A firm that rents equipment to factories needs a driverless cart for its hire fleet: a flat-deck automated guided vehicle (AGV) with a mast that carries a touch screen. Customers hire it for weeks at a time to take boxes from store to line, among people on foot. Routes change with every hire, so it must find its way without tracks or wires in the floor. Few users are trained. Someone standing in front must be able to read and tap the screen, someone beside it must see that it is live, and anyone must be able to stop it from the front or the rear.

Units come back scraped and dented, so worn or damaged parts have to be changed at the customer's site. Floors are smooth concrete, dusty and mopped wet, at 5 to 40 °C. The cart charges itself at the firm's 48 V docks, whose two sprung contacts stand 158 mm (minus) and 192 mm (plus) above the floor. It must also charge from a hand plug. This is a mid-priced product: cost matters, but so does a long life on hire.

| Need | Target or limit |
|---|---|
| Volume | 200 a year |
| Payload | 100 kg, its centre within 150 mm fore or aft of the loading area's middle and up to 120 mm above it |
| Loading area | at least 600 x 500 mm, at most 360 mm high |
| Overall size | at most 1,000 x 750 x 1,450 mm |
| Turning | right round in a 1.2 m aisle |
| Empty mass | at most 100 kg |
| Speed, laden | at least 1 m/s |
| Ramps | 4 degrees |
| Stop from full speed, laden | within 0.6 m |
| Running time | 8 hours a charge |
| Screen centre | 1.0 to 1.2 m above the floor |
| Drive wheel change | 45 minutes, one person, hand tools |
| Safety | ISO 3691-4 |

**Design reasoning**

**What the loads ask**

I size the drive at the limits: 100 kg of vehicle and 100 kg of load. On a 4 degree ramp, gravity takes 200 × 9.81 × sin 4° = 137 N. Rolling at 2% takes another 39 N. A 2 m/s² stop takes 400 N. The mast adds a load of its own, because people will lean on it. I allow 200 N at the screen.

**Turning in the aisle**

A steered front wheel needs room to swing. Two driven wheels on one axis near the middle let the cart turn on the spot. Its farthest point is then the end of the rear bumper, 445 mm behind the axis and 225 mm to the side. That is 499 mm out, so the circle is about 1.0 m across.

Four casters carry the body, about 270 mm ahead of the axis and 310 mm behind it. Six wheels on a rigid frame fail at the foot of a ramp. With the casters on the floor and on the slope, the drive wheels hang 270 × 310 / 580 × tan 4° = 10 mm in the air. Springing the casters would cure that, but the deck would then pitch with the load. A difference of 5 mm between front and rear moves the mast's top 11 mm. So the casters are rigid and the drive wheels are sprung.

**Keeping the drive wheels on the floor**

Each drive sits at the front of a 12 mm steel rocker, which pivots 165 mm behind the wheel on a 20 mm pin. It swings 4.5 degrees each way, or 13 mm at the wheel, between rubber buffers. A coil spring pushes a shoulder 85 mm above the pivot. Its 450 N gives 450 × 85 / 165 = 232 N at the wheel, and the drive's own weight brings that to about 285 N. An M8 screw sets the load.

The pivot lies 60 mm above the floor, so forward braking presses the wheel down by 60 / 165 = 0.36 of the braking force. Driving takes away the same share:

- **Climbing:** 88 N a wheel on 253 N of load asks for a friction of 0.35.
- **Stopping:** 200 N a wheel on 357 N asks for 0.56.

Grip is the limit here, not torque.

**Motor, reducer and wheel**

A 400 W servo motor gives 1.27 N m. Through a 20:1 planetary reducer at 90% that is 22.9 N m at the wheel. The ramp asks for 7 N m and the stop for 16 N m. At 3,000 rpm the 160 mm wheel runs at 1.26 m/s.

A belt would let the motor stand elsewhere, but it needs tensioning on hire. In line, the two drives just fit back to back, with 12 mm between their encoders. Two 6005 bearings in a flanged housing carry the wheel, so the reducer passes torque only. The hub slides off its key once one end screw is out.

**A frame for knocks and wet floors**

At 200 a year a pressed or cast chassis would not repay its tools. Bolted aluminium profile has many joints to work loose. I choose welded S235: laser-cut plate, folded sheet and 25 x 25 x 2.5 mm tube.

The motors rise through floor level, so the floor is two 5 mm plates. Two folded wheel houses and a tunnel over the motors tie these plates together, and they also keep mop water off the electrics.

The 6 mm aluminium deck rests on the tube frame. If one beam takes all 1,000 N at its middle, it sees 1,000 × 475 / 4 = 119 N m, or about 90 MPa.

**A mast above the scanner**

A safety laser scanner looks out through a slot round the nose, over nearly 220 degrees. A mast that ran down to the floor would blind part of that field. The mast therefore stands on a shelf above the slot, held by two arms from the front beam.

Its core is a 40 x 60 x 3 mm aluminium box. The stress peaks at the cable hatch, where 200 N at the screen gives about 31 MPa, against a yield of about 240. The welded foot sees 23 MPa, against about 115. The battery sits behind the axle to balance the mast.

For finding its way, the cart has the scanner, a depth camera in the mast and a camera in the head. The head camera looks up at the ceiling, which stays the same when pallets move.

**Covers that come back dented**

The covers are 2 mm 5052 aluminium with 6 mm rims, cut, rolled and welded, with no press tools. Four screws hold the nose, and its leads unplug under the deck. The body wrap draws off over the tail after the deck, twelve screws and three plugs.

The side lights, which show that the cart is live, lie 10 mm deep in moulded ABS pans, out of the way of scrapes. One mould serves both sides. The neck is moulded in ABS, since a metal one would screen the Wi-Fi antennas inside it. The bezel, chin and head are sintered nylon, which needs no moulds.

**Stopping and backing**

There is a stop button on the nose and another at the tail. The tail's controls lie in a pan 26 mm deep, so that walls do not strike them. A safety controller reads the buttons, the scanner and both switching bumpers.

The cart backs only at 0.15 m/s. With 30 ms of delay and a 1.5 m/s² ramp it travels 12 mm after the rear edge trips. Past its trip point the edge yields 20 mm.

On the spot it turns at 25 degrees a second. Even on a cart of the full 750 mm that the brief allows, the rear edge's ends would lie 582 mm out and pass at 0.25 m/s, under the limit of 0.3 m/s. At 35 degrees a second they would pass at 0.36 m/s.

The brakes have no mechanical release, and with a dead battery the release switch alone could not lift them: the cart could not be pushed off anyone it has pinned. So a 24 V inlet sits under the tail's controls, beside the dock contacts. A portable 24 V battery, handed over charged with each cart, feeds the 24 V supply through it, and the release switch then lifts the brakes for as long as it is held. That supply draws 2.5 A at most, and the inlet passes 5 A. Diodes in the inlet and in the converter keep the two sources apart, and the charging plug does not fit the inlet.

**Power and cables**

The bought battery holds 48 V × 30 Ah = 1,440 Wh. Keeping 10% back leaves 162 W over 8 hours. The computer takes up to 35 W of that, and holding the brakes open takes 0.6 A × 24 V = 14 W.

Power runs mainly in a duct on the right wheel house and signals in one on the left. The motor cables flex beside the motors and rise through split grommets. The brake lead passes 17 mm under the floor plate, and about 8 mm under it at full swing. Bumpers and stop buttons plug into two junction boxes.

**Assembly and service**

1. Weld and coat the frame, then bolt on the casters.
2. Lift in each finished rocker, push in its pin and set its spring.
3. Fit the electrics, battery and mast.
4. Fit the nose, body wrap, mast shells and screen, and the deck last.

For a wheel change the deck and wrap come off and the side is jacked up. The wheel then slides out sideways through the open well.

**Check against the brief**

- **Payload:** met by calculation on an even floor or slope, not at a crest. The worst case is the load 118 mm ahead of the axle, with the casters trailing. The rear pair then carries (785 × 260 + 981 × 127 − 570 × 245) / 580 = 326 N. A 2 m/s² stop leaves it about 65 N, and a stop down the ramp at 16 N m a wheel about 35 N. At a ramp's crest the raised drive wheels take some 50 N more off the rear pair, so a hard stop there lifts it a little: the front casters must stand further forward, see below.
- **Loading area:** met, 736 x 600 mm behind the mast, less its rounded corners and a cut front right one, 320 mm high.
- **Overall size:** 892 x 648 x 1,290 mm as drawn, within the limits. The width is to be worked out anew with the casters further out, see below.
- **Turning:** 1.0 m as drawn, to be worked out anew with the wider body and rear edge.
- **Mass:** about 80 kg by estimate, before any ballast, to be weighed.
- **Speed:** met, 1.26 m/s.
- **Ramps:** met in swing and torque. Grip on a wet floor is to be tested.
- **Stop:** 0.40 m of braking from 1.26 m/s on the level leaves 0.2 m for detection and response. Down a ramp the cart is held to 1 m/s, which takes 0.38 m. Both need the friction of 0.56, which a wet floor may not give: to be tested wet, and if the wheels slip, they need tyres with more grip, or stronger springs with ballast to match, since stronger springs alone would soon lift the empty cart's front casters.
- **Running time:** not shown. Rolling laden at full speed takes 39 × 1.26 = 49 W; losses and all the electronics must be added and held against the 162 W, then tested.
- **Screen centre:** met, 1.11 m.
- **Wheel change:** to be timed.
- **Wet, dust and 5 to 40 °C:** open. Battery and motors reach below the floor plates and need a stated seal rating; the heat under the covers, without a fan, must be worked out.
- **Dock and hand plug:** both provided, with the contacts at the dock's heights.
- **ISO 3691-4:** not met at the tail corners, see below, nor ahead: the scanner's slot starts 221 mm up, so it looks over the standard's 200 mm test body lying on the floor. Scanner and slot must come down below that. The rest is to be tested.
- **Volume:** the processes suit 200 a year. Not costed.

I accept these weak spots, except where I name a change, which the design still lacks and must have before release:

- Empty, the front casters carry only some 100 N. A push of 100 × 0.58 / 1.1 = 53 N at the screen lifts them, and the body leans on its springs. Sideways, the casters stand about 0.2 m from the middle, so 785 × 0.2 / 1.1 = 143 N brings the empty cart close to tipping over. The 200 N that I allow at the screen covers the mast's strength, not the cart's stability. The casters must stand further out, with ballast if need be, so that 200 N at the screen cannot tip the empty cart to any side; its width, mass and turning circle must then be worked out anew.
- The body also nods if power fails and the brakes lock. The new caster places must keep all four on the floor then too.
- Laden, the cart will not creep over a square 5 mm step. It needs a run at it.
- The rounded tail corners, 75 mm a side, have no switching edge. The rear edge must cover the cart's full width. Its length follows from the new width, and where the corners round off its rail needs supports and its lead another way in: all this has yet to be worked out.
- With a dead battery the brakes lift only if the portable battery is charged and at hand. For someone pinned that is not enough: the brakes must get a hand release within reach.

design.py (build123d, millimetres) builds the pieces and their assembly, and ends with product, the parts list, where each made piece names the folder of its shop programs. Its other words: bodies: what moves as one, the first standing still; joins: how the copies of a body hold; joints: a tree, each at 0 in the pose drawn; stops: copies that meet at the end of a range; couples: gears, screws, belts and cables; rolls: how it runs on the floor; springs: their two ends; cables: drawn only; order: each copy with the way it comes from, and how far; show: about six seconds of the product at work; along: threaded on before the wire is fixed; carries: the load of its use; yearly: how many are made in a year; spec: the ratings, loads, sizes and flows of such a product; drives: what moves each axis; tools: tool points with their payload. Part 1 of 4:

FILE: design.py
"""+x points to the tail, -y is its left side; the origin lies on the floor between the drive wheels."""

import math

from build123d import *


# ---------------------------------------------------------------- sizes

CLEAR = {3: 3.4, 4: 4.5, 5: 5.5, 8: 9}  # ISO 273 clearance holes
PITCH = {3: 0.5, 4: 0.7, 5: 0.8, 6: 1, 8: 1.25, 12: 1, 22: 1}
SINK = {4: 9, 5: 11.2, 8: 18}  # ISO 10642 countersinks
CLINCH = {3: (4.2, 6.3, 1.5), 4: (5.4, 7.9, 2), 5: (6.4, 8.7, 2)}  # self-clinching nuts: hole, body, height
PILOT = 2.3  # for 2.9 tapping screws
RIVET_NUT, RIVET_NUT_L, RIVET_NUT_THREAD = 6, 10.5, 6  # M4, with a flush head
PANEL_HOLE = 22.3  # IEC 60947-5-1 pilot devices
DRAFT = 1  # degrees, on moulded pieces
SLOPE = math.tan(math.radians(DRAFT))
SIDES = (-1, 1)  # left, right

# Body
NOSE, SEAM, TAIL, HALF = -430, -205, 400, 300
SKIRT, DECK = 50, 320
NOSE_R, TAIL_R, NOSE_FLAT = 155, 75, 152
SKIN, DECK_T, GAP = 2, 6, 1
PLAY = 0.4  # where a cut or printed piece lies in another
FOAM, FOAM_T, FOAM_FITTED = 36, 6, 4.2
UNDER_DECK = DECK - DECK_T
NOSE_RIM, BODY_RIM, RIM_TAPER, RIM_EDGE = 30, 20, 40, 3
NOSE_LOW, SLOT_LOW, SLOT_HIGH, SLOT_END, SLOT_ANGLE, SLOT_WALL, SLOT_LAND = 56, 221, 262, -264, 13, 248, 8
SCANNER_X, SCANNER_Z, SCANNER_NOTCH = -370, 140, 100
SONAR_Y, SONAR_Z, SONAR_EYES, SONAR_OVAL, SONAR_EARS = 110, 155, 27, (56, 27), 58
STOP_Z = 290
BUMPER_Z, BUMPER_OUT, BUMPER_END = 79, 17, -257
BUMPER_LEAD_X, BUMPER_LEAD_Z, GROMMET = -228, 87, 7  # where its lead enters the nose
TAIL_EDGE_L, TAIL_EDGE_OUT, TAIL_LEAD_Y, TAIL_LEAD_HOLE = 2 * (HALF - TAIL_R), 45, -205, 10  # the tail's bumper, on all of its flat
RAIL_STOP, RAIL_STOP_Y, RAIL_STOP_NOTCH = (22, 30), 218, (12, 8)  # shuts an end of the tail's rail
END_X, END_Z, END_OUT, END_SCREW = (-265, -209), (59, 101), 24, -248
FRONT_SCREW_Y, FRONT_SCREW_Z, CHEEK_SCREW_X, CHEEK_SCREW_Z = 83, 114, -229, 125
SKIRT_TABS, SKIRT_PITCH, SKIRT_SCREW_Z = (-130, 211), 32, 63

# Side lights, about the centre of their round end
LIGHT_X, LIGHT_Z, LIGHT_R, LIGHT_BAND, LIGHT_LEG = 116, 245, 41, 20, 245
RECESS_R, RECESS_DEEP, RAMP = 54, 10, (-197, -145)
DIFFUSER_T, PAN_DEEP = 5, 20
LAMPS, LAMP_PITCH = 17, 37
LIGHT_HOLES, LIGHT_PLUG = [(x, s * 26) for x in (-225, -15) for s in SIDES], (-243, -38)
PCB = 1.6

# Frame
CHASSIS_Z, PLATE, CHASSIS_INSET = 100, 5, 7
CHASSIS_TOP = CHASSIS_Z + PLATE
TUBE, TUBE_WALL, TUBE_R, VENT = 25, 2.5, 4, 3
RAIL_Y, RAIL_LOW, RAIL_Z = 250, UNDER_DECK - TUBE, UNDER_DECK - TUBE / 2
FRONT_BEAM_X, MIDDLE_BEAM_X, REAR_BEAM_X = -286, 40, 368
RAIL_X = (FRONT_BEAM_X + TUBE / 2, REAR_BEAM_X - TUBE / 2)
PIVOT_X, PIVOT_Z = 165, 60  # of the rockers: behind the wheels, so that braking presses these down by 0.36 of its force
POST_X = (-205, 210)
POSTS, TAIL_POSTS = [(x, s * RAIL_Y) for x in POST_X for s in SIDES], [(333, s * RAIL_Y) for s in SIDES]
ARM_Y, ARM_X = 114, (-390, FRONT_BEAM_X - TUBE / 2)
SHELF_T, SHELF_FRONT = 8, -406
HOUSE_T, HOUSE_X, HOUSE_Y, HOUSE_TAIL_Y, ROOF = 3, (-100, 357), (170, 292), 284, 182  # a wheel house covers one rocker, its wheel and its spring
TUNNEL_X, TUNNEL_TOP = (-40, 50), 134
WELL_X, WELL_Y, MOTOR_SLOT = (-92, 118), 176, (-36, 46)
ENTRY_AT, ENTRY, ENTRY_HOLES = (68, 137), (56, 16), ((17, 8), (-1, 6), (-17, 4))  # motor, encoder and brake cables: place and diameter
NOSE_LEAD_AT, TAIL_LEAD_AT, LEAD_NOTCH = (-256, -288), (386, TAIL_LEAD_Y), 14  # where the bumpers' leads rise past the chassis plate
LUG, LUG_HOLE, LUG_X = 30, 16, (-160, 60, 290)
TAB_W, TAB_HIGH, SKIRT_TAB_W, SKIRT_TAB_LOW = 24, 134, 48, 54

# Deck and collar
DECK_SIDE_X, DECK_REAR_Y, DECK_NOSE_X, DECK_LUG_Y = (-133, 203), 140, -371, 159
DECK_SCREWS = ([(x, s * RAIL_Y) for x in DECK_SIDE_X for s in SIDES] + [(REAR_BEAM_X, s * DECK_REAR_Y) for s in SIDES]
               + [(DECK_NOSE_X, -ARM_Y), (ARM_X[1] - LUG_HOLE, DECK_LUG_Y)])
DECK_NOTCH, DECK_NOTCH_AT = 14, (-263, 268)
DECK_JACKS = [(FRONT_BEAM_X, 120), (-175, RAIL_Y)]  # an M6 screw in these bears on the frame and lifts the deck
COLLAR_REAR, COLLAR_HALF = -277, 76
COLLAR_SCREWS = [(FRONT_BEAM_X, s * 65) for s in SIDES]

# Drive unit: z runs outward from the reducer's face, y up from the axle
WHEEL_D, WHEEL_W, TRACK, RIM_D = 160, 40, 500, 130
AXLE_Z = WHEEL_D / 2
DRIVE_Y, RATIO = 210, 20
WHEEL_AT = TRACK / 2 - DRIVE_Y
DRIVE_T, BOSS_R, KEEL, SEAT_DEEP = 12, 43, 39, 2
REDUCER_L, REDUCER_PILOT, REDUCER_PCD, REDUCER_SEAT, SHAFT_D = 84, 40, 52, 4.5, 14  # 60 frame planetary
MOTOR_W, MOTOR_PILOT, MOTOR_PCD, MOTOR_FLANGE, MOTOR_L = 60, 50, 70, 7, (72, 100, 120)  # 60 frame servo: stator, brake, encoder
BORE, RING_D, BEARING_D, BEARING_W, BEARING_AT = 25, 32, 47, 12, (11, 27)  # bearing 6005
HOUSING_D, HOUSING_Z, HOUSING_LIP, FLANGE_T, HOUSING_PCD = 62, (DRIVE_T - SEAT_DEEP, 40), 41, 8, 74
AXLE_FROM, AXLE_COLLAR, SEAT_D, SOCKET_END = 5, 30, 24, 32
SPACER_L = BEARING_AT[1] - BEARING_AT[0] - BEARING_W
HUB_Z, HUB_D, HUB_WEB, HUB_INSIDE = (BEARING_AT[1] + BEARING_W + SPACER_L, 75), 46, 51, 118
HUB_HOLES, HUB_HOLE, HUB_PCD, HUB_CORNER = 6, 20, 78, 2
KEY_W, KEY_H, KEY_L, KEY_AT, KEY_FLOOR, HUB_KEYWAY = 8, 7, 28, 58.5, 8, 15.3  # DIN 6885 A 8 x 7: 32 MPa on the hub at rated torque, 61 at the peak
SHAFT_KEY, SHAFT_KEYWAY, SHAFT_KEYWAY_END = 5, 9.3, 25  # DIN 6885 5 x 5
RUN_OUT_D, RUN_OUT_W = 19.6, 3  # the groove in which that keyway ends
WASHER_D, WASHER_T = 32, 6

# Rockers: the frame stands on its four casters, and a spring presses each drive wheel down with 285 N, wherever the load lies
SWING = 4.5  # degrees each way: 13 at the wheel, enough for the foot and the crest of a 5 degree ramp
ROCKER_BACK, ROCKER_SHOULDER, ROCKER_EYE_R = 8, (72, 95), 28  # its back passes under the tail plate, and its shoulder takes the spring
PIN_D, PIN_PLAY, PIN_SLOT_FLOOR, PIN_TAP, PIN_DRILL = 20, 0.04, 6, 14, 20
BUSH_D, BUSH_L, BUSH_FLANGE, BUSH_LIP = 23, 21.5, 30, 1.5  # flanged wrapped bush, ISO 3547
PIVOT_LUG_T, PIVOT_LUG_R, PIVOT_LUG_LOW, PIVOT_GAP, PIVOT_PLAY = 10, 22, 18, (202, 276), 0.5
PIVOT_TUBE_D, PIVOT_TUBE_L = 32, PIVOT_GAP[1] - PIVOT_GAP[0] - 2 * (BUSH_LIP + PIVOT_PLAY)
KEEPER, KEEPER_T, KEEPER_HOLES = (40, 18), 4, [(s * 12, 17) for s in SIDES]
BUFFER_D, BUFFER_H, BUFFER_STUD, BUFFER_SEAT, BUFFER_TAP, BUFFER_DRILL = 25, 20, 10, 28, 12, 15
BUFFERS = ((0, ROOF - HOUSE_T, SWING), (222, CHASSIS_Z, -SWING))  # where each meets the wheel house's roof or the tail plate, and at which swing
SPRING_WIRE, SPRING_D, SPRING_COILS, SPRING_FREE, SPRING_L = 5, 36, 10, 101, 80  # 21 N/mm: 450 N as fitted, 305 to 590 N over the swing
SPRING_Y, SPRING_Z = DRIVE_Y + DRIVE_T / 2, 145
SEAT_T, SEAT_L, SEAT_SPIGOT, SEAT_SOCKET, SEAT_TAP, SEAT_DRILL = 5, 13, 25, (8.5, 6), 10, 14
SPRING_X = (ROCKER_SHOULDER[1] + SEAT_T, ROCKER_SHOULDER[1] + SEAT_T + SPRING_L)
SPRING_LUG_X, SPRING_LUG_T, SPRING_LUG_R = 213, 10, 16
PRELOAD_L, PRELOAD_NUT, PRELOAD_ACCESS = 60, (13, 6.8), 22  # the M8 screw that sets the wheel's load, 14 N a turn

# Casters: 95 x 70 plate, 100 high
CASTER_D, CASTER_W, TRAIL, CASTER_PLATE, CASTER_T = 75, 32, 25, (70, 95), 3
CASTER_HOLES = [(a * 23, b * 35.5) for a in SIDES for b in SIDES]
CASTERS = {"front left": (-270, -204, -115), "front right": (-270, 204, 0), "rear left": (310, -226, 0), "rear right": (310, 226, 0)}  # x, y, swivel
CASTER_BOLTS = [(x + a, y + b) for x, y, _ in CASTERS.values() for a, b in CASTER_HOLES]
FRONT_BOLTS, REAR_BOLTS = CASTER_BOLTS[:8], CASTER_BOLTS[8:]
REAR_CASTERS, CASTER_PAD_T = [CASTERS[f"rear {hand}"][:2] for hand in ("left", "right")], 8

# Battery and electrics
BATTERY_X, BATTERY, BATTERY_Z, CRADLE_T, STRAP_W = 200, (230, 240, 195), 54, 3, 40
BATTERY_POLES = [(90, 58), (-90, 75), (-90, 103)]  # plus, minus, and the socket of its BMS
CRADLE_SCREWS = [(BATTERY_X + a * 85, s * 139) for a in SIDES for s in SIDES]
STRAP_SCREWS = [(BATTERY_X, s * 139) for s in SIDES]
SERVO_X, SERVO_Y, SERVO_EARS = 10, 212, 124
DUCT_X, DUCT_Y, DUCT, DUCT_WALL, DUCT_HOLES = 210, 190.5, (220, 25, 40), 1.5, (-90, 90)
TRAY_X, TRAY_HALF, TRAY_FOOT, TRAY_FOOT_END, TRAY_Z = (-238, -45), 165, 188, -108, 125
TRAY_SCREWS = [(x, s * 179) for x in (-215, -122) for s in SIDES]
COMPUTER_AT, COMPUTER = (-184, -68), (100, 140, 50)
COMPUTER_HOLES = [(a * 35, s * 77) for a in SIDES for s in SIDES]
IO_AT, IO_SIZE, IO_LIFT = (-184, 88), (96, 120), 8
IO_HOLES = [(a * 43, s * 55) for a in SIDES for s in SIDES]
IO_PLUGS = {name: (38 * side, 20 * k - 40) for side, names in zip(SIDES, (("computer", "left sonar", "left light", "right sonar", "right light"),
                                                                          ("supply", "safety", "buttons", "power relay", "drives"))) for k, name in enumerate(names)}
IO_END_PLUGS = {"tail sonars": (-21, 53), "charge relay": (1, 53), "charge diode": (20, 53)}
DIN_L, DIN_H, DIN_SCREWS = 310, 7.5, (-130, 0, 130)  # IEC 60715 top-hat rail, 35 x 7.5
CONTROL_RAIL, POWER_RAIL = (-87, TRAY_Z), (12, TUNNEL_TOP)  # x, z
DIN_AT = {**{name: (CONTROL_RAIL[0], y, CONTROL_RAIL[1]) for name, y in (("safety", -118), ("12 V", -50), ("24 V", 10), ("power relay", 70))},
          **{name: (POWER_RAIL[0], y, POWER_RAIL[1]) for name, y in (("brake relay 1", -130), ("brake relay 2", -106), ("precharge", -80), ("contactor 2", -35),
                                                                        ("contactor 1", 15), ("fuses", 70), ("charge diode", 116), ("charge relay", 144))}}
GYRO_AT, GYRO_EARS, SPEAKER_AT, SPEAKER_EARS, FUSE_AT, FUSE_EARS = (-258, -112), 52, (-150, 215), 62, (332, 40), 62
JUNCTIONS, JUNCTION, JUNCTION_EARS, JUNCTION_PORTS = [(-150, -215, CHASSIS_TOP), (230, -218, ROOF)], (24, 50, 20), 62, 28  # for the nose, for the tail
PLUG_D, PLUG_L, PLUG_THREAD = 15, 32, 8  # M12, IEC 61076-2-101
SCANNER_HOLES, SCANNER_FEET = [(a * 28, s * 22) for a in SIDES for s in SIDES], [(a * 25, s * 55) for a in SIDES for s in SIDES]
PANEL_HALF, PANEL_TOP, PANEL_FOOT, PANEL_WINDOW, PANEL_Z = 185, 286, 34, (330, 148), 204
PANEL_FEET, PANEL_SCREWS = [(378, y) for y in (-150, 0, 150)], [(s * 175, z) for z in (150, 260) for s in SIDES]
CONTROLS_Z, CHARGER_Z, SWITCH_D, SWITCH_BODY = 244, 175, 44, (54, 50)
DASH_SIZE, DASH_DEEP = (320, 66), 26  # the controls lie in a pan, so that none stands out beyond the bumper's rail
CONTROLS = {"stop": -130, "reset": -75, "power": -35, "release": 5, "socket": 60, "main switch": 120}  # y on the service panel
INLET_AT = (85, 187)  # y, z on the service panel: where a portable 24 V battery plugs in to lift the brakes
CHARGE_BLOCK, CONTACT, CONTACT_SUNK, CONTACT_Z = (100, 64, 8), (84, 16, 5), 3, 17  # the dock's sprung contacts reach in over the tail's bumper
CONTACT_SCREWS, CHARGE_SCREWS = [(a * 25, s * CONTACT_Z) for s in SIDES for a in SIDES], [(s * 42, 0) for s in SIDES]
CONTACT_STUDS, STUD_ROOM, STUD_L, STUD_NUT = [(0, s * CONTACT_Z) for s in SIDES], 12, 20, (8, 4.7)  # a stud's nut bears on the copper itself

# Mast
MAST_FRONT, MAST_SEAM, MAST_BACK, MAST_HEEL, MAST_HALF, MAST_TOP = -400, -367, -351, -336, 50, 950
MAST_KNEE, MAST_BROW, MAST_LIP, HEEL_Z, MAST_LAP = 771, (-414, 929), -406, (470, 600), 8
BACK_HALF = MAST_HALF - SKIN - GAP / 2
EYE_Z, EYE, MAST_SCREW_Z, EYE_SCREWS = 585, (22, 75), 533, 45
HATCH_Z, HATCH = 505, (36, 60)  # in the core's back, for the fingers that plug the depth camera in
CORE, CORE_WALL, CORE_R, CORE_TOP = (40, 60), 3, 2, 945
CORE_X, MAST_FOOT_T, MAST_FOOT_X, MAST_FOOT_HALF, CABLE_HOLE = MAST_FRONT + SKIN + CORE[0] / 2, 10, (SHELF_FRONT, -316), 58, 30
CORE_LOW = RAIL_LOW + MAST_FOOT_T
MAST_BOLTS = [(x, s * 45) for x in (-388, -328) for s in SIDES]
PAD, PAD_Z = 24, (660, 890)
BRACKET_T, BRACKET_W, BRACKET_Z, BRACKET_TOP_X = 4, 88, (885, 1258), -338
RIB_T, RIB_DEEP, RIB_TOP = 3, 26, 1200

# Screen: y runs up its face from the top edge, z into it
SCREEN_TOP, LEAN = (-363, 0, 1186), 20
SCREEN_W, SCREEN_H, SCREEN_D, WALL = 248, 178, 24, 2.5
PICTURE, PICTURE_Y, DISPLAY = (226, 143), -84.5, (234, 149, 14.8)
CHIN_CREASE, CHIN_CORNER, CHIN_END, CHIN_HALF, BACK_END = -196, -215, -238, 87, -200
KEYS, KEY_Y, KEY_CAP, KEY_BOARD, KEY_BOARD_Z = [-8 - 21 * k for k in range(5)], -167.5, (11, 5), (104, 14), 10
KEY_HOLES, KEY_PLUG = [((KEYS[k] + KEYS[k + 1]) / 2, KEY_Y) for k in (0, 3)], (-8, KEY_Y)
BEZEL_BOSSES, CHIN_BOSSES = [(s * 112, y) for s in SIDES for y in (-6, KEY_Y)], [(s * 100, -190) for s in SIDES]
DISPLAY_PADS = [(a * 90, PICTURE_Y + b * 55) for a in SIDES for b in SIDES]
VESA = [(a * 37.5, -97 + b * 37.5) for a in SIDES for b in SIDES]  # VESA 75
NECK_SCREWS, SCREEN_PORT = [(s * 21, -97) for s in SIDES], (0, -132)

# Neck and head
NECK_FRONT, NECK_BACK, NECK_KINKS = -353, -302, (960, 1095)
HEAD_Z, HEAD_X, HEAD_HALF, HEAD_BOW, HEAD_ARCH, HEAD_TAPER = (1201, 1290), (-357, -297), 55, (11, 2, 4), 1220, 1238
HEAD_SCREWS = [(s * 30, z) for z in (1215, 1248) for s in SIDES]
CAMERA_W, CAMERA_Z, CAMERA_SCREWS, PANE_D, PANE_T = 29, (1212, 1254), (1223, 1243), 38, 2
CAMERA_X = BRACKET_TOP_X + BRACKET_T + CAMERA_W / 2

SIN, COS, TAN = (f(math.radians(LEAN)) for f in (math.sin, math.cos, math.tan))
SCREEN = Plane(SCREEN_TOP, x_dir=(0, 1, 0), z_dir=(COS, 0, -SIN))
DRIVES = [Plane((0, s * DRIVE_Y, AXLE_Z), x_dir=(-s, 0, 0), z_dir=(0, s, 0)) for s in SIDES]
LIGHTS = [Plane((LIGHT_X, s * HALF, LIGHT_Z), x_dir=(1, 0, 0), z_dir=(0, s, 0)) for s in SIDES]
SONARS = [Plane((NOSE, s * SONAR_Y, SONAR_Z), x_dir=(0, -1, 0), z_dir=(-1, 0, 0)) for s in SIDES]
STOP = Plane((NOSE + NOSE_FLAT / 2, HALF - NOSE_FLAT / 2, STOP_Z), x_dir=(-1, -1, 0), z_dir=(-1, 1, 0))
PANEL = Plane.YZ.offset(TAIL - SKIN)
DASH = PANEL.offset(-DASH_DEEP)
TAIL_STOP = DASH.shift_origin(DASH.from_local_coords((CONTROLS["stop"], CONTROLS_Z)))
CHARGER = Plane((TAIL - SKIN, 0, CHARGER_Z), x_dir=(0, 1, 0), z_dir=(1, 0, 0))
PIVOTS = [Plane((PIVOT_X, 0, PIVOT_Z), x_dir=(-s, 0, 0), z_dir=(0, s, 0)) for s in SIDES]
SPRING_AXES = [Plane((0, s * SPRING_Y, SPRING_Z), x_dir=(0, 1, 0), z_dir=(1, 0, 0)) for s in SIDES]
SUBTRACT, INTERSECT = Mode.SUBTRACT, Mode.INTERSECT


# ---------------------------------------------------------------- features

def about(size, middle=0):
    return middle - size / 2, middle + size / 2


def circle_of(d):
    """Four places on a bolt circle, at its diagonals."""
    return [(a * d / math.sqrt(8), b * d / math.sqrt(8)) for a in SIDES for b in SIDES]


def ears(span, at=(0, 0)):
    return [(at[0], at[1] + s * span / 2) for s in SIDES]


def lengthwise(span, at):
    """Two ears along x."""
    return [(at[0] + s * span / 2, at[1]) for s in SIDES]


def shifted(places, by):
    return [(x + by[0], y + by[1]) for x, y in places]


def block(xs, ys, zs, mode=Mode.ADD):
    with Locations((min(xs), min(ys), min(zs))):
        Box(*(abs(b - a) for a, b in (xs, ys, zs)), align=Align.MIN, mode=mode)


def boss(d, zs, at=((0, 0),), on=Plane.XY, mode=Mode.ADD):
    with Locations(on), Locations(*[(x, y, sum(zs) / 2) for x, y in at]):
        Cylinder(d / 2, abs(zs[1] - zs[0]), mode=mode)


def hole(d, zs, at=((0, 0),), on=Plane.XY):
    boss(d, zs, at, on, SUBTRACT)


def pin(d, zs, at, mode=Mode.ADD):
    """A moulded boss or hole: d at its lower end, and wider above by the draft."""
    high = zs[1] - zs[0]
    with Locations(*[(x, y, sum(zs) / 2) for x, y in at]):
        Cone(d / 2, d / 2 + SLOPE * high, high, mode=mode)


def countersunk(size, top, at):
    with Locations(*[(x, y, top) for x, y in at]):
        CounterSinkHole(CLEAR[size] / 2, SINK[size] / 2, top, 90)


def blind(size, tapped, drilled, at, on):
    """Tapped blind holes below a face, with the tap drill's depth and point."""
    r = (size - PITCH[size]) / 2
    hole(size, (-tapped, 0), at, on)
    hole(2 * r, (-drilled, 0), at, on)
    with Locations(on), Locations(*[(x, y, -drilled - 0.3 * r) for x, y in at]):
        Cone(0, r, 0.6 * r, mode=SUBTRACT)


def outline(corners, on=Plane.XY):
    """A sketch through corners (x, y), or (x, y, radius) where they are round."""
    with BuildSketch(on) as sketch:
        with BuildLine():
            FilletPolyline([c[:2] for c in corners], radius=[c[2] if len(c) > 2 else 0 for c in corners], close=True)
        make_face()
    return sketch.sketch


def strip(corners, t, on=Plane.XY):
    """The section of a bent sheet: one face runs through corners (x, y, inside radius), and the metal lies to its left."""
    points = [Vector(c[:2]) for c in corners]
    ways = [(b - a).normalized() for a, b in zip(points, points[1:])]
    near, far = [], []
    for corner, p, u, v in zip(corners, points, ways[:1] + ways, ways + ways[-1:]):
        q = p + Vector(-u.Y - v.Y, u.X + v.X) * (t / (1 + u.dot(v)))
        r = corner[2] if len(corner) > 2 else 0
        left = u.cross(v).Z > 0
        near.append((p.X, p.Y, r and r + t * left))
        far.append((q.X, q.Y, r and r + t * (not left)))
    return outline(near + far[::-1], on)


def raise_to(sketch, height, mode=Mode.ADD):
    extrude(sketch, height, dir=(0, 0, 1), mode=mode)


def turned(profile):
    """A solid of revolution through corners (diameter, z) or (diameter, z, radius)."""
    revolve(outline([(c[0] / 2, *c[1:]) for c in profile], Plane.XZ), Axis.Z)


def plan(inset, flat=False):
    """The body seen from above, as corners from the left of the tail round the nose; flat: with the stop button's face."""
    front, side, rear = NOSE + inset, HALF - inset, TAIL - inset
    cut = NOSE_FLAT - inset * (2 - math.sqrt(2))
    r = max(2 * SKIN - inset, SKIN)
    right = [(front, side - cut, r), (front + cut, side, r)] if flat else [(front, side, NOSE_R - inset)]
    return [(rear, -side, TAIL_R - inset), (front, -side, NOSE_R - inset), *right, (rear, side, TAIL_R - inset)]


def nose_line(inset, end, flat=False):
    return [(end, inset - HALF), *plan(inset, flat)[1:-1], (end, HALF - inset)]


def tail_line(inset, end):
    return [(end, HALF - inset), plan(inset)[-1], plan(inset)[0], (end, inset - HALF)]


def deck_tail(gap):
    """The inner edge of the body's rim, right to left."""
    return [(SEAM, HALF - NOSE_RIM - gap), *tail_line(BODY_RIM + gap, SEAM + RIM_TAPER), (SEAM, NOSE_RIM + gap - HALF)]


def horseshoe(inner, outer, z=0):
    """The band of a side light, with round ends."""
    r, half = (inner + outer) / 2, (outer - inner) / 2
    with BuildSketch(Plane.XY.offset(z)) as sketch:
        Circle(outer)
        Circle(inner, mode=SUBTRACT)
        split(bisect_by=Plane.YZ)
        with Locations(*[(-LIGHT_LEG / 2, s * r) for s in SIDES]):
            Rectangle(LIGHT_LEG, 2 * half)
        with Locations(*[(-LIGHT_LEG, s * r) for s in SIDES]):
            Circle(half)
    return sketch.sketch


def tongue(r, front, z=0):
    """A round end about the origin, with straight sides that run forward."""
    with BuildSketch(Plane.XY.offset(z)) as sketch:
        with BuildLine():
            Polyline((0, r), (front, r), (front, -r), (0, -r))
            ThreePointArc((0, -r), (r, 0), (0, r))
        make_face()
    return sketch.sketch


def oval(size, zs, at=((0, 0),), on=Plane.XY, mode=Mode.ADD):
    with BuildSketch(on.offset(zs[0])) as sketch:
        with Locations(*at):
            SlotOverall(*size)
    extrude(sketch.sketch, zs[1] - zs[0], mode=mode)


def slab(size, r, zs, at=((0, 0),), on=Plane.XY, mode=Mode.ADD):
    with BuildSketch(on.offset(zs[0])) as sketch:
        with Locations(*at):
            RectangleRounded(*size, r)
    extrude(sketch.sketch, zs[1] - zs[0], mode=mode)


def behind_screen(z):
    """The x of the screen's back at a height."""
    return SCREEN_TOP[0] + (z - SCREEN_TOP[2]) * TAN + SCREEN_D / COS


def height_behind_screen(x):
    return SCREEN_TOP[2] + (x - behind_screen(SCREEN_TOP[2])) / TAN


# ---------------------------------------------------------------- frame: welded steel

SERVO_SCREWS = [place for s in SIDES for place in lengthwise(SERVO_EARS, (SERVO_X, s * SERVO_Y))]
DUCT_SCREWS = [(DUCT_X + x, s * DUCT_Y) for s in SIDES for x in DUCT_HOLES]
NOSE_BOX_SCREWS, TAIL_BOX_SCREWS = (lengthwise(JUNCTION_EARS, at) for at in JUNCTIONS)
UNIT_SCREWS = ears(GYRO_EARS, GYRO_AT) + lengthwise(SPEAKER_EARS, SPEAKER_AT) + ears(FUSE_EARS, FUSE_AT) + NOSE_BOX_SCREWS
ROOF_SCREWS = SERVO_SCREWS + TAIL_BOX_SCREWS
CHASSIS_TAPS = {4: UNIT_SCREWS, 5: TRAY_SCREWS + CRADLE_SCREWS + STRAP_SCREWS}
ENTRIES = [Plane((ENTRY_AT[0], s * ENTRY_AT[1], 0), x_dir=(0, s, 0), z_dir=(0, 0, 1)) for s in SIDES]


def chassis(way):
    """The floor ahead of the motors (-1) or behind them (1). The wheel wells are open to the sides, so that a wheel comes off in place."""
    slot, well = MOTOR_SLOT[way > 0], WELL_X[way > 0]
    edge = [(2 * way * TAIL, HALF), (well, HALF), (well, WELL_Y, PLATE), (slot, WELL_Y, PLATE)]
    raise_to(outline(plan(CHASSIS_INSET)), PLATE)
    raise_to(outline(edge + [(c[0], -c[1], *c[2:]) for c in edge[::-1]]), PLATE, INTERSECT)
    for size, places in chassis_taps(way).items():
        hole(size, (0, PLATE), places)


def chassis_taps(way):
    return {size: [p for p in places if p[0] * way > 0] for size, places in CHASSIS_TAPS.items()}


def make_chassis_plate():
    with BuildPart() as part:
        chassis(-1)
        hole(CLEAR[8], (0, PLATE), FRONT_BOLTS)
        hole(CLEAR[5], (0, PLATE), shifted(SCANNER_FEET, (SCANNER_X, 0)))
        x, y = (c + LEAD_NOTCH / 2 for c in NOSE_LEAD_AT)
        raise_to(outline([(x, -HALF), (x, y, PLATE), (NOSE, y), (NOSE, -HALF)]), PLATE, SUBTRACT)
        with Locations(SPEAKER_AT), PolarLocations(12, 6):
            Hole(3)
    return part.part


def make_tail_plate():
    with BuildPart() as part:
        chassis(1)
        slab([size + 2 * GAP for size in BATTERY[:2]], 3, (0, PLATE), [(BATTERY_X, 0)], mode=SUBTRACT)
        hole(CLEAR[8], (0, PLATE), REAR_BOLTS)
        for entry in ENTRIES:
            oval(ENTRY, (0, PLATE), on=entry, mode=SUBTRACT)
        oval((3 * LEAD_NOTCH, LEAD_NOTCH), (0, PLATE), [(TAIL_LEAD_AT[0] + LEAD_NOTCH, TAIL_LEAD_Y)], mode=SUBTRACT)
        hole(CLEAR[5], (0, PLATE), PANEL_FEET)
    return part.part


def arched(xs, top):
    """The section of a folded cover that stands on the chassis."""
    return [(xs[1], CHASSIS_TOP), (xs[1], top, HOUSE_T), (xs[0], top, HOUSE_T), (xs[0], CHASSIS_TOP)]


HOUSE_TAPS = [(x, abs(y)) for x, y in SERVO_SCREWS[:2] + DUCT_SCREWS[:2] + TAIL_BOX_SCREWS]


def make_right_wheel_house():
    """Keeps the spray off the electrics, and is the girder that ties both chassis plates together."""
    (front, rear), (inner, outer), relief = HOUSE_X, HOUSE_Y, 3 * HOUSE_T
    with BuildPart() as part:
        for wall, mode in ((0, Mode.ADD), (HOUSE_T, SUBTRACT)):
            with BuildPart(mode=mode) as box:
                block((front + wall, rear - wall), (inner + wall, outer), (CHASSIS_TOP, ROOF - wall))
                fillet(box.faces().sort_by(Axis.Z)[-1].edges().sort_by(Axis.Y)[:-1], 2 * HOUSE_T - wall)
        for x in HOUSE_X:  # the corners are open, with a relief where the bends meet
            block(about(2 * relief, x), about(2 * relief, inner), (ROOF - relief, ROOF), SUBTRACT)
            block(about(2 * HOUSE_T, x), (inner + HOUSE_T, inner + HOUSE_T + GAP / 2), (CHASSIS_TOP, ROOF), SUBTRACT)
        raise_to(outline([(rear, HOUSE_TAIL_Y), (rear, outer), (rear - 4 * relief, outer), (rear - relief, HOUSE_TAIL_Y)]), ROOF, SUBTRACT)
        extrude(outline(arched((TUNNEL_X[0] + HOUSE_T, TUNNEL_X[1] - HOUSE_T), TUNNEL_TOP - HOUSE_T), Plane.XZ.offset(-inner)), HOUSE_T, dir=(0, 1, 0), mode=SUBTRACT)
        slab((TUBE + PLAY,) * 2, TUBE_R, (ROOF - HOUSE_T, ROOF), [(POST_X[1], RAIL_Y)], mode=SUBTRACT)
        hole(PRELOAD_ACCESS, (rear - HOUSE_T, rear), on=SPRING_AXES[1])
        hole(4, (ROOF - HOUSE_T, ROOF), HOUSE_TAPS)
    return part.part


def make_left_wheel_house():
    with BuildPart() as part:
        add(make_right_wheel_house())
        mirror(about=Plane.XZ, mode=Mode.REPLACE)
    return part.part


TUNNEL_TAPS = [(POWER_RAIL[0], y) for y in DIN_SCREWS]


def make_motor_tunnel():
    with BuildPart() as part:
        extrude(strip(arched(TUNNEL_X, TUNNEL_TOP), HOUSE_T, Plane.XZ), HOUSE_Y[0], both=True)
        hole(4, (TUNNEL_TOP - HOUSE_T, TUNNEL_TOP), TUNNEL_TAPS)
    return part.part


def make_pivot_lug():
    """About the rocker's pin; it hangs under the tail plate."""
    r, low, top = PIVOT_LUG_R, PIVOT_LUG_LOW, CHASSIS_Z - PIVOT_Z
    with BuildPart() as part:
        raise_to(outline([(-r, top), (-r, -low, low), (r, -low, low), (r, top)]), PIVOT_LUG_T)
        hole(PIN_D, (0, PIVOT_LUG_T))
        hole(5, (0, PIVOT_LUG_T), KEEPER_HOLES)
    return part.part


def make_spring_lug():
    """About the spring's axis; it stands on the tail plate, against the post."""
    r, half, foot = SPRING_LUG_R, RAIL_Y - TUBE / 2 - SPRING_Y, CHASSIS_TOP - SPRING_Z
    with BuildPart() as part:
        raise_to(outline([(-half, foot), (half, foot), (half, r, PLATE), (-half, r, PLATE)]), SPRING_LUG_T)
        hole(8, (0, SPRING_LUG_T))
    return part.part


def make_caster_pad():
    """Stiffens the tail plate over a rear caster, and takes its bolts from below."""
    with BuildPart() as part:
        slab(CASTER_PLATE, 8, (0, CASTER_PAD_T))
        hole(8, (0, CASTER_PAD_T), CASTER_HOLES)
    return part.part


def tube(length):
    """25 x 25 steel tube along x, about its middle."""
    slab((TUBE, TUBE), TUBE_R, about(length), on=Plane.YZ)
    slab((TUBE - 2 * TUBE_WALL,) * 2, TUBE_R - TUBE_WALL, about(length), on=Plane.YZ, mode=SUBTRACT)


POST_L, TAIL_POST_L = RAIL_LOW - CHASSIS_TOP, RAIL_LOW - ROOF
RAIL_L, BEAM_L, ARM_L = RAIL_X[1] - RAIL_X[0], 2 * RAIL_Y + TUBE, ARM_X[1] - ARM_X[0]
RAIL_MID, ARM_MID = sum(RAIL_X) / 2, sum(ARM_X) / 2
RAIL_NUTS = [(x - RAIL_MID, 0) for x in DECK_SIDE_X]
FRONT_BEAM_NUTS, REAR_BEAM_NUTS = [(y, 0) for _, y in COLLAR_SCREWS], [(s * DECK_REAR_Y, 0) for s in SIDES]
ARM_NUTS = [(DECK_NOSE_X - ARM_MID, 0)]


def make_post():
    with BuildPart() as part:
        tube(POST_L)
        hole(VENT, (-TUBE, 0))
    return part.part


def make_tail_post():
    with BuildPart() as part:
        tube(TAIL_POST_L)
        hole(VENT, (-TUBE, 0))
    return part.part


def make_side_rail():
    with BuildPart() as part:
        tube(RAIL_L)
        hole(RIVET_NUT, (0, TUBE), RAIL_NUTS)
    return part.part


def make_front_beam():
    with BuildPart() as part:
        tube(BEAM_L)
        hole(RIVET_NUT, (0, TUBE), FRONT_BEAM_NUTS)
    return part.part


def make_middle_beam():
    with BuildPart() as part:
        tube(BEAM_L - 2 * TUBE)
        hole(VENT, (-TUBE, 0))
    return part.part


def make_rear_beam():
    with BuildPart() as part:
        tube(BEAM_L)
        hole(RIVET_NUT, (0, TUBE), REAR_BEAM_NUTS)
    return part.part


def make_mast_arm():
    with BuildPart() as part:
        tube(ARM_L)
        hole(RIVET_NUT, (0, TUBE), ARM_NUTS)
    return part.part


def make_mast_shelf():
    with BuildPart() as part:
        slab((RAIL_X[0] - SHELF_FRONT, 2 * ARM_Y + TUBE), 8, (0, SHELF_T), [((RAIL_X[0] + SHELF_FRONT) / 2, 0)])
        oval((2 * CABLE_HOLE, CABLE_HOLE), (0, SHELF_T), [(CORE_X + CABLE_HOLE / 2, 0)], mode=SUBTRACT)
        hole(8, (0, SHELF_T), MAST_BOLTS)
    return part.part


def make_lug():
    """Carries the body's rim; one takes a deck screw."""
    with BuildPart() as part:
        raise_to(outline([(0, -LUG / 2), (LUG, -LUG / 2, 5), (LUG, LUG / 2, 5), (0, LUG / 2)]), PLATE)
        hole(4, (0, PLATE), [(LUG_HOLE, 0)])
    return part.part


NOSE_TAB_TAPS = [(0, z - CHASSIS_Z) for z in (FRONT_SCREW_Z, CHEEK_SCREW_Z)]
SKIRT_TAB_TAPS = [(s * SKIRT_PITCH / 2, SKIRT_SCREW_Z - CHASSIS_Z) for s in SIDES]


def make_nose_tab():
    high = TAB_HIGH - CHASSIS_Z
    with BuildPart() as part:
        raise_to(outline([(-TAB_W / 2, 0), (TAB_W / 2, 0), (TAB_W / 2, high, 5), (-TAB_W / 2, high, 5)]), PLATE)
        hole(4, (0, PLATE), NOSE_TAB_TAPS)
    return part.part


def make_skirt_tab():
    low, half = SKIRT_TAB_LOW - CHASSIS_Z, SKIRT_TAB_W / 2
    with BuildPart() as part:
        raise_to(outline([(-half, low, 5), (half, low, 5), (half, PLATE), (-half, PLATE)]), PLATE)
        hole(4, (0, PLATE), SKIRT_TAB_TAPS)
    return part.part


def hat(half, foot, high, t, xs):
    """A folded top-hat section along x: half is its outer half width, and its feet stand on z = 0."""
    inner = half - t
    line = [(-foot, 0), (-inner, 0, t), (-inner, high - t, t), (inner, high - t, t), (inner, 0, t), (foot, 0)]
    extrude(strip(line, t, Plane.YZ.offset(xs[0])), xs[1] - xs[0], dir=(1, 0, 0))


def make_battery_cradle():
    """Hangs upside down under the chassis."""
    with BuildPart() as part:
        hat(BATTERY[1] / 2 + 2 * CRADLE_T, 150, CHASSIS_Z - BATTERY_Z + CRADLE_T, CRADLE_T, about(BATTERY[0]))
        hole(CLEAR[5], (0, CRADLE_T), shifted(CRADLE_SCREWS + STRAP_SCREWS, (-BATTERY_X, 0)))
        slab((BATTERY[0] - 90, BATTERY[1] - 90), 15, (0, CHASSIS_Z), mode=SUBTRACT)
    return part.part


STRAP_HIGH = BATTERY_Z + BATTERY[2] + FOAM_FITTED + SKIN - CHASSIS_TOP


def make_battery_strap():
    with BuildPart() as part:
        hat(BATTERY[1] / 2 + 2 * SKIN, 150, STRAP_HIGH, SKIN, about(STRAP_W))
        hole(CLEAR[5], (0, SKIN), shifted(STRAP_SCREWS, (-BATTERY_X, 0)))
    return part.part


def make_foam_pad():
    """Holds the battery down and the display forward, squeezed by 30 %."""
    with BuildPart() as part:
        slab((FOAM, FOAM), 3, (0, FOAM_T))
    return part.part


# ---------------------------------------------------------------- drive unit: all but the tyre

def buffer_seat(x, z, swing):
    """In the left rocker's frame: the face on which a buffer stands, so that it meets the frame flat at that swing."""
    pivot = Pos(ROCKER_EYE)
    under_frame = Plane((x, z - BUFFER_H - AXLE_Z, DRIVE_T / 2), x_dir=(1, 0, 0), z_dir=(0, 1, 0))
    return Plane(pivot * Rot(0, 0, swing) * pivot.inverse() * under_frame.location)


ROCKER_EYE, REDUCER_CBORE = (PIVOT_X, PIVOT_Z - AXLE_Z), 9.5
BUFFER_SEATS = [buffer_seat(*buffer) for buffer in BUFFERS]
SPRING_FACE = Plane((ROCKER_SHOULDER[1], SPRING_Z - AXLE_Z, DRIVE_T / 2), x_dir=(0, 1, 0), z_dir=(1, 0, 0))
HORN, HEEL = ([tuple(seat.from_local_coords((x, 0)))[:2] for x in about(BUFFER_SEAT)] for seat in BUFFER_SEATS)
SHOULDER_TOP = SPRING_Z - AXLE_Z + SPRING_D / 2
ROCKER_OUTLINE = [(-BOSS_R, -KEEL, 30), (PIVOT_X + ROCKER_EYE_R, ROCKER_EYE[1] - ROCKER_EYE_R, 40), (HEEL[1][0], HEEL[1][1] - BUFFER_SEAT, 8), (*HEEL[1], 4), (*HEEL[0], 8),
                  (PIVOT_X + ROCKER_EYE_R / 2, ROCKER_BACK, 40), (ROCKER_SHOULDER[1], ROCKER_BACK, 16), (ROCKER_SHOULDER[1], SHOULDER_TOP, 4), (ROCKER_SHOULDER[0], SHOULDER_TOP, 16),
                  (*HORN[1], 8), (*HORN[0], 4), (-BOSS_R, BOSS_R / 2, 30)]


def make_left_rocker():
    """Carries the drive at its front; the spring pushes its shoulder forward, and so the wheel down."""
    with BuildPart() as part:
        raise_to(outline(ROCKER_OUTLINE), DRIVE_T)
        hole(PIVOT_TUBE_D + PLAY, (0, DRIVE_T), [ROCKER_EYE])
        hole(REDUCER_PILOT, (0, DRIVE_T))
        hole(HOUSING_D, (HOUSING_Z[0], DRIVE_T))
        hole(REDUCER_CBORE, (REDUCER_SEAT, DRIVE_T), circle_of(REDUCER_PCD))
        hole(CLEAR[5], (0, DRIVE_T), circle_of(REDUCER_PCD))
        hole(5, (0, DRIVE_T), circle_of(HOUSING_PCD))
        for seat in BUFFER_SEATS:
            blind(6, BUFFER_TAP, BUFFER_DRILL, [(0, 0)], seat)
        blind(5, SEAT_TAP, SEAT_DRILL, [(0, 0)], SPRING_FACE)
    return part.part


def make_right_rocker():
    with BuildPart() as part:
        add(make_left_rocker())
        mirror(about=Plane.YZ, mode=Mode.REPLACE)
    return part.part


def make_pivot_tube():
    with BuildPart() as part:
        turned([(BUSH_D + 1, 0), (PIVOT_TUBE_D, 0), (PIVOT_TUBE_D, PIVOT_TUBE_L), (BUSH_D + 1, PIVOT_TUBE_L), (BUSH_D, PIVOT_TUBE_L - 0.5), (BUSH_D, 0.5)])
    return part.part


def make_drive_spring():
    with BuildPart() as part:
        boss(SPRING_D, (0, SPRING_L))
        hole(SPRING_D - 2 * SPRING_WIRE, (0, SPRING_L))
    return part.part


SEAT_PROFILE = [(SEAT_SPIGOT - 2, SEAT_L), (SEAT_SPIGOT, SEAT_L - 1), (SEAT_SPIGOT, SEAT_T), (SPRING_D, SEAT_T), (SPRING_D, 0)]


def make_spring_seat():
    """One is screwed to the rocker's shoulder; the other takes the preload screw's tip in its socket."""
    socket, deep = SEAT_SOCKET
    with BuildPart() as part:
        turned([*SEAT_PROFILE, (socket, 0), (socket, deep), (CLEAR[5], deep), (CLEAR[5], SEAT_L)])
    return part.part


PIN_FROM, KEEPER_AT = PIVOT_GAP[0] - PIVOT_LUG_T, PIVOT_GAP[1] + PIVOT_LUG_T
PIN_SLOT = (KEEPER_AT - PIN_FROM - 0.1, KEEPER_AT - PIN_FROM + KEEPER_T + 0.2)
PIN_L = KEEPER_AT - PIN_FROM + 2 * KEEPER_T


def make_pivot_pin():
    """The keeper lies in its slot; the thread in its outer end is for drawing it."""
    with BuildPart() as part:
        boss(PIN_D - PIN_PLAY, (0, PIN_L))
        chamfer(part.edges().filter_by(GeomType.CIRCLE), 1)
        block(about(PIN_D), (PIN_SLOT_FLOOR, PIN_D), PIN_SLOT, SUBTRACT)
        blind(6, PIN_TAP, PIN_DRILL, [(0, 0)], Plane.XY.offset(PIN_L))
    return part.part


def make_keeper():
    """About the pin's axis."""
    with BuildPart() as part:
        slab(KEEPER, 3, (0, KEEPER_T), [(0, PIN_SLOT_FLOOR + 0.2 + KEEPER[1] / 2)])
        hole(CLEAR[5], (0, KEEPER_T), KEEPER_HOLES)
    return part.part


HOUSING_SPIGOT, BEARING_SEAT = HOUSING_D - 0.04, BEARING_D - 0.02
HOUSING_LAND = (BEARING_AT[0] + BEARING_W, BEARING_AT[1])

def make_bearing_housing():
    low, high = HOUSING_Z[0] + 0.2, HOUSING_Z[1]
    with BuildPart() as part:
        turned([(BEARING_D + 1, low), (HOUSING_SPIGOT - 1, low), (HOUSING_SPIGOT, low + 0.5), (HOUSING_SPIGOT, DRIVE_T), (2 * BOSS_R, DRIVE_T),
                (2 * BOSS_R, DRIVE_T + FLANGE_T), (HOUSING_D, DRIVE_T + FLANGE_T), (HOUSING_D, high - 0.5), (HOUSING_D - 1, high),
                (BEARING_D + 1, high), (BEARING_SEAT, high - 0.5), (BEARING_SEAT, HOUSING_LAND[1]), (HOUSING_LIP, HOUSING_LAND[1]),
                (HOUSING_LIP, HOUSING_LAND[0]), (BEARING_SEAT, HOUSING_LAND[0]), (BEARING_SEAT, low + 0.5)])
        hole(CLEAR[5], HOUSING_Z, circle_of(HOUSING_PCD))
    return part.part


AXLE_END, AXLE_STEP, AXLE_SEAT, AXLE_CORE = HUB_Z[1] - 0.5, HUB_Z[0] - 0.5, SEAT_D - 0.02, 6.8
AXLE_JOURNAL, AXLE_TAP, KEY_SEAT_W = BORE + 0.01, 18, KEY_W - 0.02  # k6, P9
AXLE_PROFILE = [(AXLE_SEAT - 1, AXLE_END), (AXLE_SEAT, AXLE_END - 0.5), (AXLE_SEAT, AXLE_STEP),
                (AXLE_JOURNAL, AXLE_STEP - 0.5), (AXLE_JOURNAL, BEARING_AT[0]), (AXLE_COLLAR, BEARING_AT[0]), (AXLE_COLLAR, AXLE_FROM)]


def make_axle():
    with BuildPart() as part:
        turned([*AXLE_PROFILE, (SHAFT_D + 1, AXLE_FROM), (SHAFT_D, AXLE_FROM + 0.5), (SHAFT_D, SOCKET_END), (AXLE_CORE, SOCKET_END),
                (AXLE_CORE, AXLE_END - AXLE_TAP), (8, AXLE_END - AXLE_TAP), (8, AXLE_END)])
        hole(RUN_OUT_D, (SHAFT_KEYWAY_END, SHAFT_KEYWAY_END + RUN_OUT_W))
        block((0, SHAFT_KEYWAY), about(SHAFT_KEY), (AXLE_FROM, SHAFT_KEYWAY_END), SUBTRACT)
        oval((KEY_L, KEY_SEAT_W), (KEY_FLOOR, SEAT_D), [(-KEY_AT, 0)], Plane(origin=(0, 0, 0), x_dir=(0, 0, -1), z_dir=(1, 0, 0)), SUBTRACT)
    return part.part


SPACER_BORE = BORE + 0.2


def make_bearing_spacer():
    with BuildPart() as part:
        boss(AXLE_COLLAR, (0, SPACER_L))
        hole(SPACER_BORE, (0, SPACER_L))
    return part.part


WHEEL_Z = about(WHEEL_W, WHEEL_AT)


def make_wheel_hub():
    with BuildPart() as part:
        turned([(SEAT_D + 1, HUB_Z[0]), (HUB_INSIDE, HUB_Z[0], 0.8), (HUB_INSIDE, WHEEL_Z[0]), (RIM_D, WHEEL_Z[0]), (RIM_D, WHEEL_Z[1]),
                (HUB_INSIDE, WHEEL_Z[1]), (HUB_INSIDE, HUB_WEB, HUB_CORNER), (HUB_D, HUB_WEB, HUB_CORNER), (HUB_D, HUB_Z[1]), (SEAT_D, HUB_Z[1]), (SEAT_D, HUB_Z[0] + 0.5)])
        with PolarLocations(HUB_PCD / 2, HUB_HOLES):
            Hole(HUB_HOLE / 2)
        block((0, HUB_KEYWAY), about(KEY_W), HUB_Z, SUBTRACT)
    return part.part


def make_tyre():
    with BuildPart() as part:
        turned([(RIM_D, WHEEL_Z[0]), (WHEEL_D, WHEEL_Z[0], 3), (WHEEL_D, WHEEL_Z[1], 3), (RIM_D, WHEEL_Z[1])])
    return part.part


def make_end_washer():
    with BuildPart() as part:
        boss(WASHER_D, (0, WASHER_T))
        chamfer(part.edges().filter_by(GeomType.CIRCLE).sort_by(Axis.Z)[-1], 1)
        countersunk(8, WASHER_T, [(0, 0)])
    return part.part


# ---------------------------------------------------------------- nose and body: folded and welded aluminium

def make_lower_nose():
    with BuildPart() as part:
        raise_to(strip(nose_line(SKIN, SEAM - GAP / 2), SKIN, Plane.XY.offset(NOSE_LOW)), SLOT_HIGH - NOSE_LOW)
        block((NOSE, SLOT_END), about(2 * HALF), (SLOT_LOW, SLOT_HIGH), SUBTRACT)
        wall = (NOSE, NOSE + SKIN)
        oval([v + 2 * PLAY for v in SONAR_OVAL], wall, [(s * SONAR_Y, SONAR_Z) for s in SIDES], Plane.YZ, SUBTRACT)
        hole(CLEAR[4], wall, [(s * FRONT_SCREW_Y, FRONT_SCREW_Z) for s in SIDES], Plane.YZ)
        hole(CLEAR[4], about(2 * HALF), [(CHEEK_SCREW_X, CHEEK_SCREW_Z)], Plane.XZ)
        hole(CLINCH[4][0], about(2 * HALF), [(END_SCREW, BUMPER_Z)], Plane.XZ)
        hole(GROMMET, (HALF - SKIN, HALF), [(BUMPER_LEAD_X, BUMPER_LEAD_Z)], Plane.XZ)  # the bumper's lead
    return part.part


def make_upper_nose():
    with BuildPart() as part:
        raise_to(strip(nose_line(SKIN, SEAM - GAP / 2, flat=True), SKIN, Plane.XY.offset(SLOT_HIGH)), UNDER_DECK - SLOT_HIGH)
        hole(PANEL_HOLE, (-SKIN, 0), on=STOP)
    return part.part


def slot_plate(flat):
    """The floor or roof of the scanner's slot, notched for the scanner."""
    side, notch = HALF - SKIN, SCANNER_NOTCH / 2
    rear = SLOT_END + SLOT_LAND - (side - notch) * math.tan(math.radians(SLOT_ANGLE))
    raise_to(outline([*nose_line(SKIN, SLOT_END + SLOT_LAND, flat), (rear, notch), (SCANNER_X, notch), (SCANNER_X, -notch), (rear, -notch)]), SKIN)
    hole(SCANNER_NOTCH, (0, SKIN), [(SCANNER_X, 0)])


def make_slot_floor():
    with BuildPart() as part:
        slot_plate(flat=False)
    return part.part


def make_slot_roof():
    with BuildPart() as part:
        slot_plate(flat=True)
    return part.part


def make_slot_wall():
    with BuildPart() as part:
        block((0, SLOT_WALL), about(SLOT_HIGH - SLOT_LOW), (0, SKIN))
    return part.part


def round_rim(part, line):
    """Rounds the top edges that lie on the body's outline."""
    skin = outline(line, Plane.XY.offset(DECK_T)).wire()
    fillet([e for e in part.faces().sort_by(Axis.Z)[-1].edges() if skin.distance_to(e @ 0.5) < 0.01], RIM_EDGE)


def make_nose_rim():
    end = SEAM - GAP / 2
    with BuildPart() as part:
        raise_to(outline(nose_line(0, end, flat=True) + nose_line(NOSE_RIM, end, flat=True)[::-1]), DECK_T)
        round_rim(part, plan(0, flat=True))
    return part.part


def make_body_rim():
    with BuildPart() as part:
        raise_to(outline(tail_line(0, SEAM) + deck_tail(0)[::-1]), DECK_T)
        round_rim(part, plan(0))
    return part.part


RAIL_STOP_SCREWS = [(s * RAIL_STOP_Y, BUMPER_Z) for s in SIDES]


def make_body_wrap():
    with BuildPart() as part:
        raise_to(strip(tail_line(SKIN, SEAM), SKIN, Plane.XY.offset(SKIRT)), UNDER_DECK - SKIRT)
        for light in LIGHTS:
            extrude(light.location * tongue(RECESS_R, SEAM - LIGHT_X), -SKIN, mode=SUBTRACT)
        hole(CLEAR[4], about(2 * HALF), [(x + s * SKIRT_PITCH / 2, SKIRT_SCREW_Z) for x in SKIRT_TABS for s in SIDES], Plane.XZ)
        slab(PANEL_WINDOW, 12, (0, SKIN), [(0, PANEL_Z)], PANEL, SUBTRACT)
        hole(CLEAR[4], (0, SKIN), PANEL_SCREWS, PANEL)
        hole(GROMMET, (0, SKIN), [(TAIL_LEAD_Y, BUMPER_Z)], PANEL)
        hole(CLEAR[4], (0, SKIN), RAIL_STOP_SCREWS, PANEL)
    return part.part


def make_deck():
    notch = COLLAR_HALF + GAP / 2
    with BuildPart() as part:
        raise_to(outline(nose_line(NOSE_RIM + GAP, SEAM, flat=True)[1:-1] + deck_tail(GAP)), DECK_T)
        slab((2 * (COLLAR_REAR + GAP / 2 - NOSE), 2 * notch), 4.5, (0, DECK_T), [(NOSE, 0)], mode=SUBTRACT)
        hole(DECK_NOTCH, (0, DECK_T), [DECK_NOTCH_AT])
        countersunk(4, DECK_T, DECK_SCREWS)
        hole(6, (0, DECK_T), DECK_JACKS)
    return part.part


def make_mast_collar():
    front, fork, throat = NOSE + NOSE_RIM + GAP, CORE[1] / 2 + GAP, CORE_X + CORE[0] / 2 + GAP
    with BuildPart() as part:
        raise_to(outline([(front, -COLLAR_HALF), (COLLAR_REAR, -COLLAR_HALF, 4), (COLLAR_REAR, COLLAR_HALF, 4), (front, COLLAR_HALF),
                          (front, fork), (throat, fork, 2), (throat, -fork, 2), (front, -fork)]), DECK_T)
        countersunk(4, DECK_T, COLLAR_SCREWS)
    return part.part


def make_light_pan():
    """The recess of a side light; z = 0 is the body's outer face."""
    front, (ramp_top, ramp_foot) = SEAM + GAP - LIGHT_X, (x - LIGHT_X for x in RAMP)
    (inner, outer), mouth, seat = about(LIGHT_BAND + 2 * PLAY, LIGHT_R), RECESS_R - PLAY, -RECESS_DEEP - DIFFUSER_T

    def under_ramp(wall, rear):
        return outline([(front - wall, -wall), (front - wall, -PAN_DEEP), (rear, -PAN_DEEP), (rear, -RECESS_DEEP - wall), (ramp_foot, -RECESS_DEEP - wall), (ramp_top, -wall)], Plane.XZ)

    with BuildPart() as hollow:
        extrude(tongue(outer, front - WALL, -PAN_DEEP), PAN_DEEP, taper=DRAFT)
        extrude(horseshoe(inner - WALL, outer + WALL, -PAN_DEEP), PAN_DEEP, taper=-DRAFT, mode=SUBTRACT)
        pin(7, (-PAN_DEEP, 0), LIGHT_HOLES, mode=SUBTRACT)
        extrude(under_ramp(WALL, LIGHT_R), RECESS_R, both=True, mode=INTERSECT)
    with BuildPart() as recess:
        extrude(tongue(mouth, front - 2 * WALL, -SKIN), SKIN - RECESS_DEEP, taper=10)
        extrude(under_ramp(0, RECESS_R), RECESS_R, both=True, mode=SUBTRACT)
    with BuildPart() as part:
        extrude(tongue(RECESS_R + WALL, front, -SKIN), SKIN - PAN_DEEP, taper=9)
        block((front, 0), about(2 * RECESS_R + 16), (-SKIN - WALL, -SKIN))
        extrude(outline([(front, 0), (front, -SKIN), (ramp_top + (ramp_foot - ramp_top) * SKIN / RECESS_DEEP, -SKIN), (ramp_top, 0)], Plane.XZ), mouth, both=True)
        add([recess.part, hollow.part], mode=SUBTRACT)
        extrude(horseshoe(inner, outer, seat), DIFFUSER_T, taper=-DRAFT, mode=SUBTRACT)
        extrude(horseshoe(inner + 2, outer - 2, -PAN_DEEP), PAN_DEEP + seat, taper=-DRAFT, mode=SUBTRACT)
        hole(PILOT, (-PAN_DEEP, -RECESS_DEEP - 1.5), LIGHT_HOLES)
    return part.part


def make_diffuser():
    with BuildPart() as part:
        raise_to(horseshoe(*about(LIGHT_BAND, LIGHT_R)), DIFFUSER_T)
    return part.part


def make_light_board():
    with BuildPart() as part:
        raise_to(horseshoe(21, LIGHT_R + LIGHT_BAND / 2), PCB)
        hole(3.2, (0, PCB), LIGHT_HOLES)
    return part.part


# Bumper sections: outward from the nose, and up from the bumper's middle. An edge's T foot fills the rail, 6 behind each lip, and is drawn in from the end
RAIL_BACK, RAIL_LIP, RAIL_MOUTH, RAIL_CHANNEL, RAIL_HALF, FOOT_PLAY = 1.5, (4, 5.5), 9, 15.5, 17, 0.3
EDGE_HALF, TAIL_EDGE_HALF, TAIL_EDGE_NOSE = 13, 15, 9


def both_halves(upper):
    return [(c[0], -c[1], *c[2:]) for c in upper] + upper[::-1]


RAIL_SECTION = both_halves([(0, RAIL_HALF), (RAIL_LIP[1], RAIL_HALF), (RAIL_LIP[1], RAIL_MOUTH), (RAIL_LIP[0], RAIL_MOUTH), (RAIL_LIP[0], RAIL_CHANNEL), (RAIL_BACK, RAIL_CHANNEL)])
EDGE_FOOT = [(RAIL_BACK + FOOT_PLAY, RAIL_CHANNEL - FOOT_PLAY), (RAIL_LIP[0], RAIL_CHANNEL - FOOT_PLAY), (RAIL_LIP[0], RAIL_MOUTH - FOOT_PLAY), (RAIL_LIP[1], RAIL_MOUTH - FOOT_PLAY)]
EDGE_SECTION = both_halves([*EDGE_FOOT, (RAIL_LIP[1], EDGE_HALF), (BUMPER_OUT, EDGE_HALF, 2)])
TAIL_EDGE_SECTION = both_halves([*EDGE_FOOT, (RAIL_LIP[1], TAIL_EDGE_HALF), (TAIL_EDGE_OUT / 2, TAIL_EDGE_HALF, 30), (TAIL_EDGE_OUT, TAIL_EDGE_NOSE + 1, TAIL_EDGE_NOSE)])
TAIL_FOOT_END = TAIL_EDGE_L / 2 - RAIL_STOP[0]


def along_nose(section):
    with BuildLine() as line:
        FilletPolyline([c[:2] for c in nose_line(0, BUMPER_END)], radius=NOSE_R)
    sweep(outline(section, Plane((BUMPER_END, -HALF, 0), x_dir=(0, -1, 0), z_dir=(-1, 0, 0))), line.wire())


def make_bumper_rail():
    with BuildPart() as part:
        along_nose(RAIL_SECTION)
    return part.part
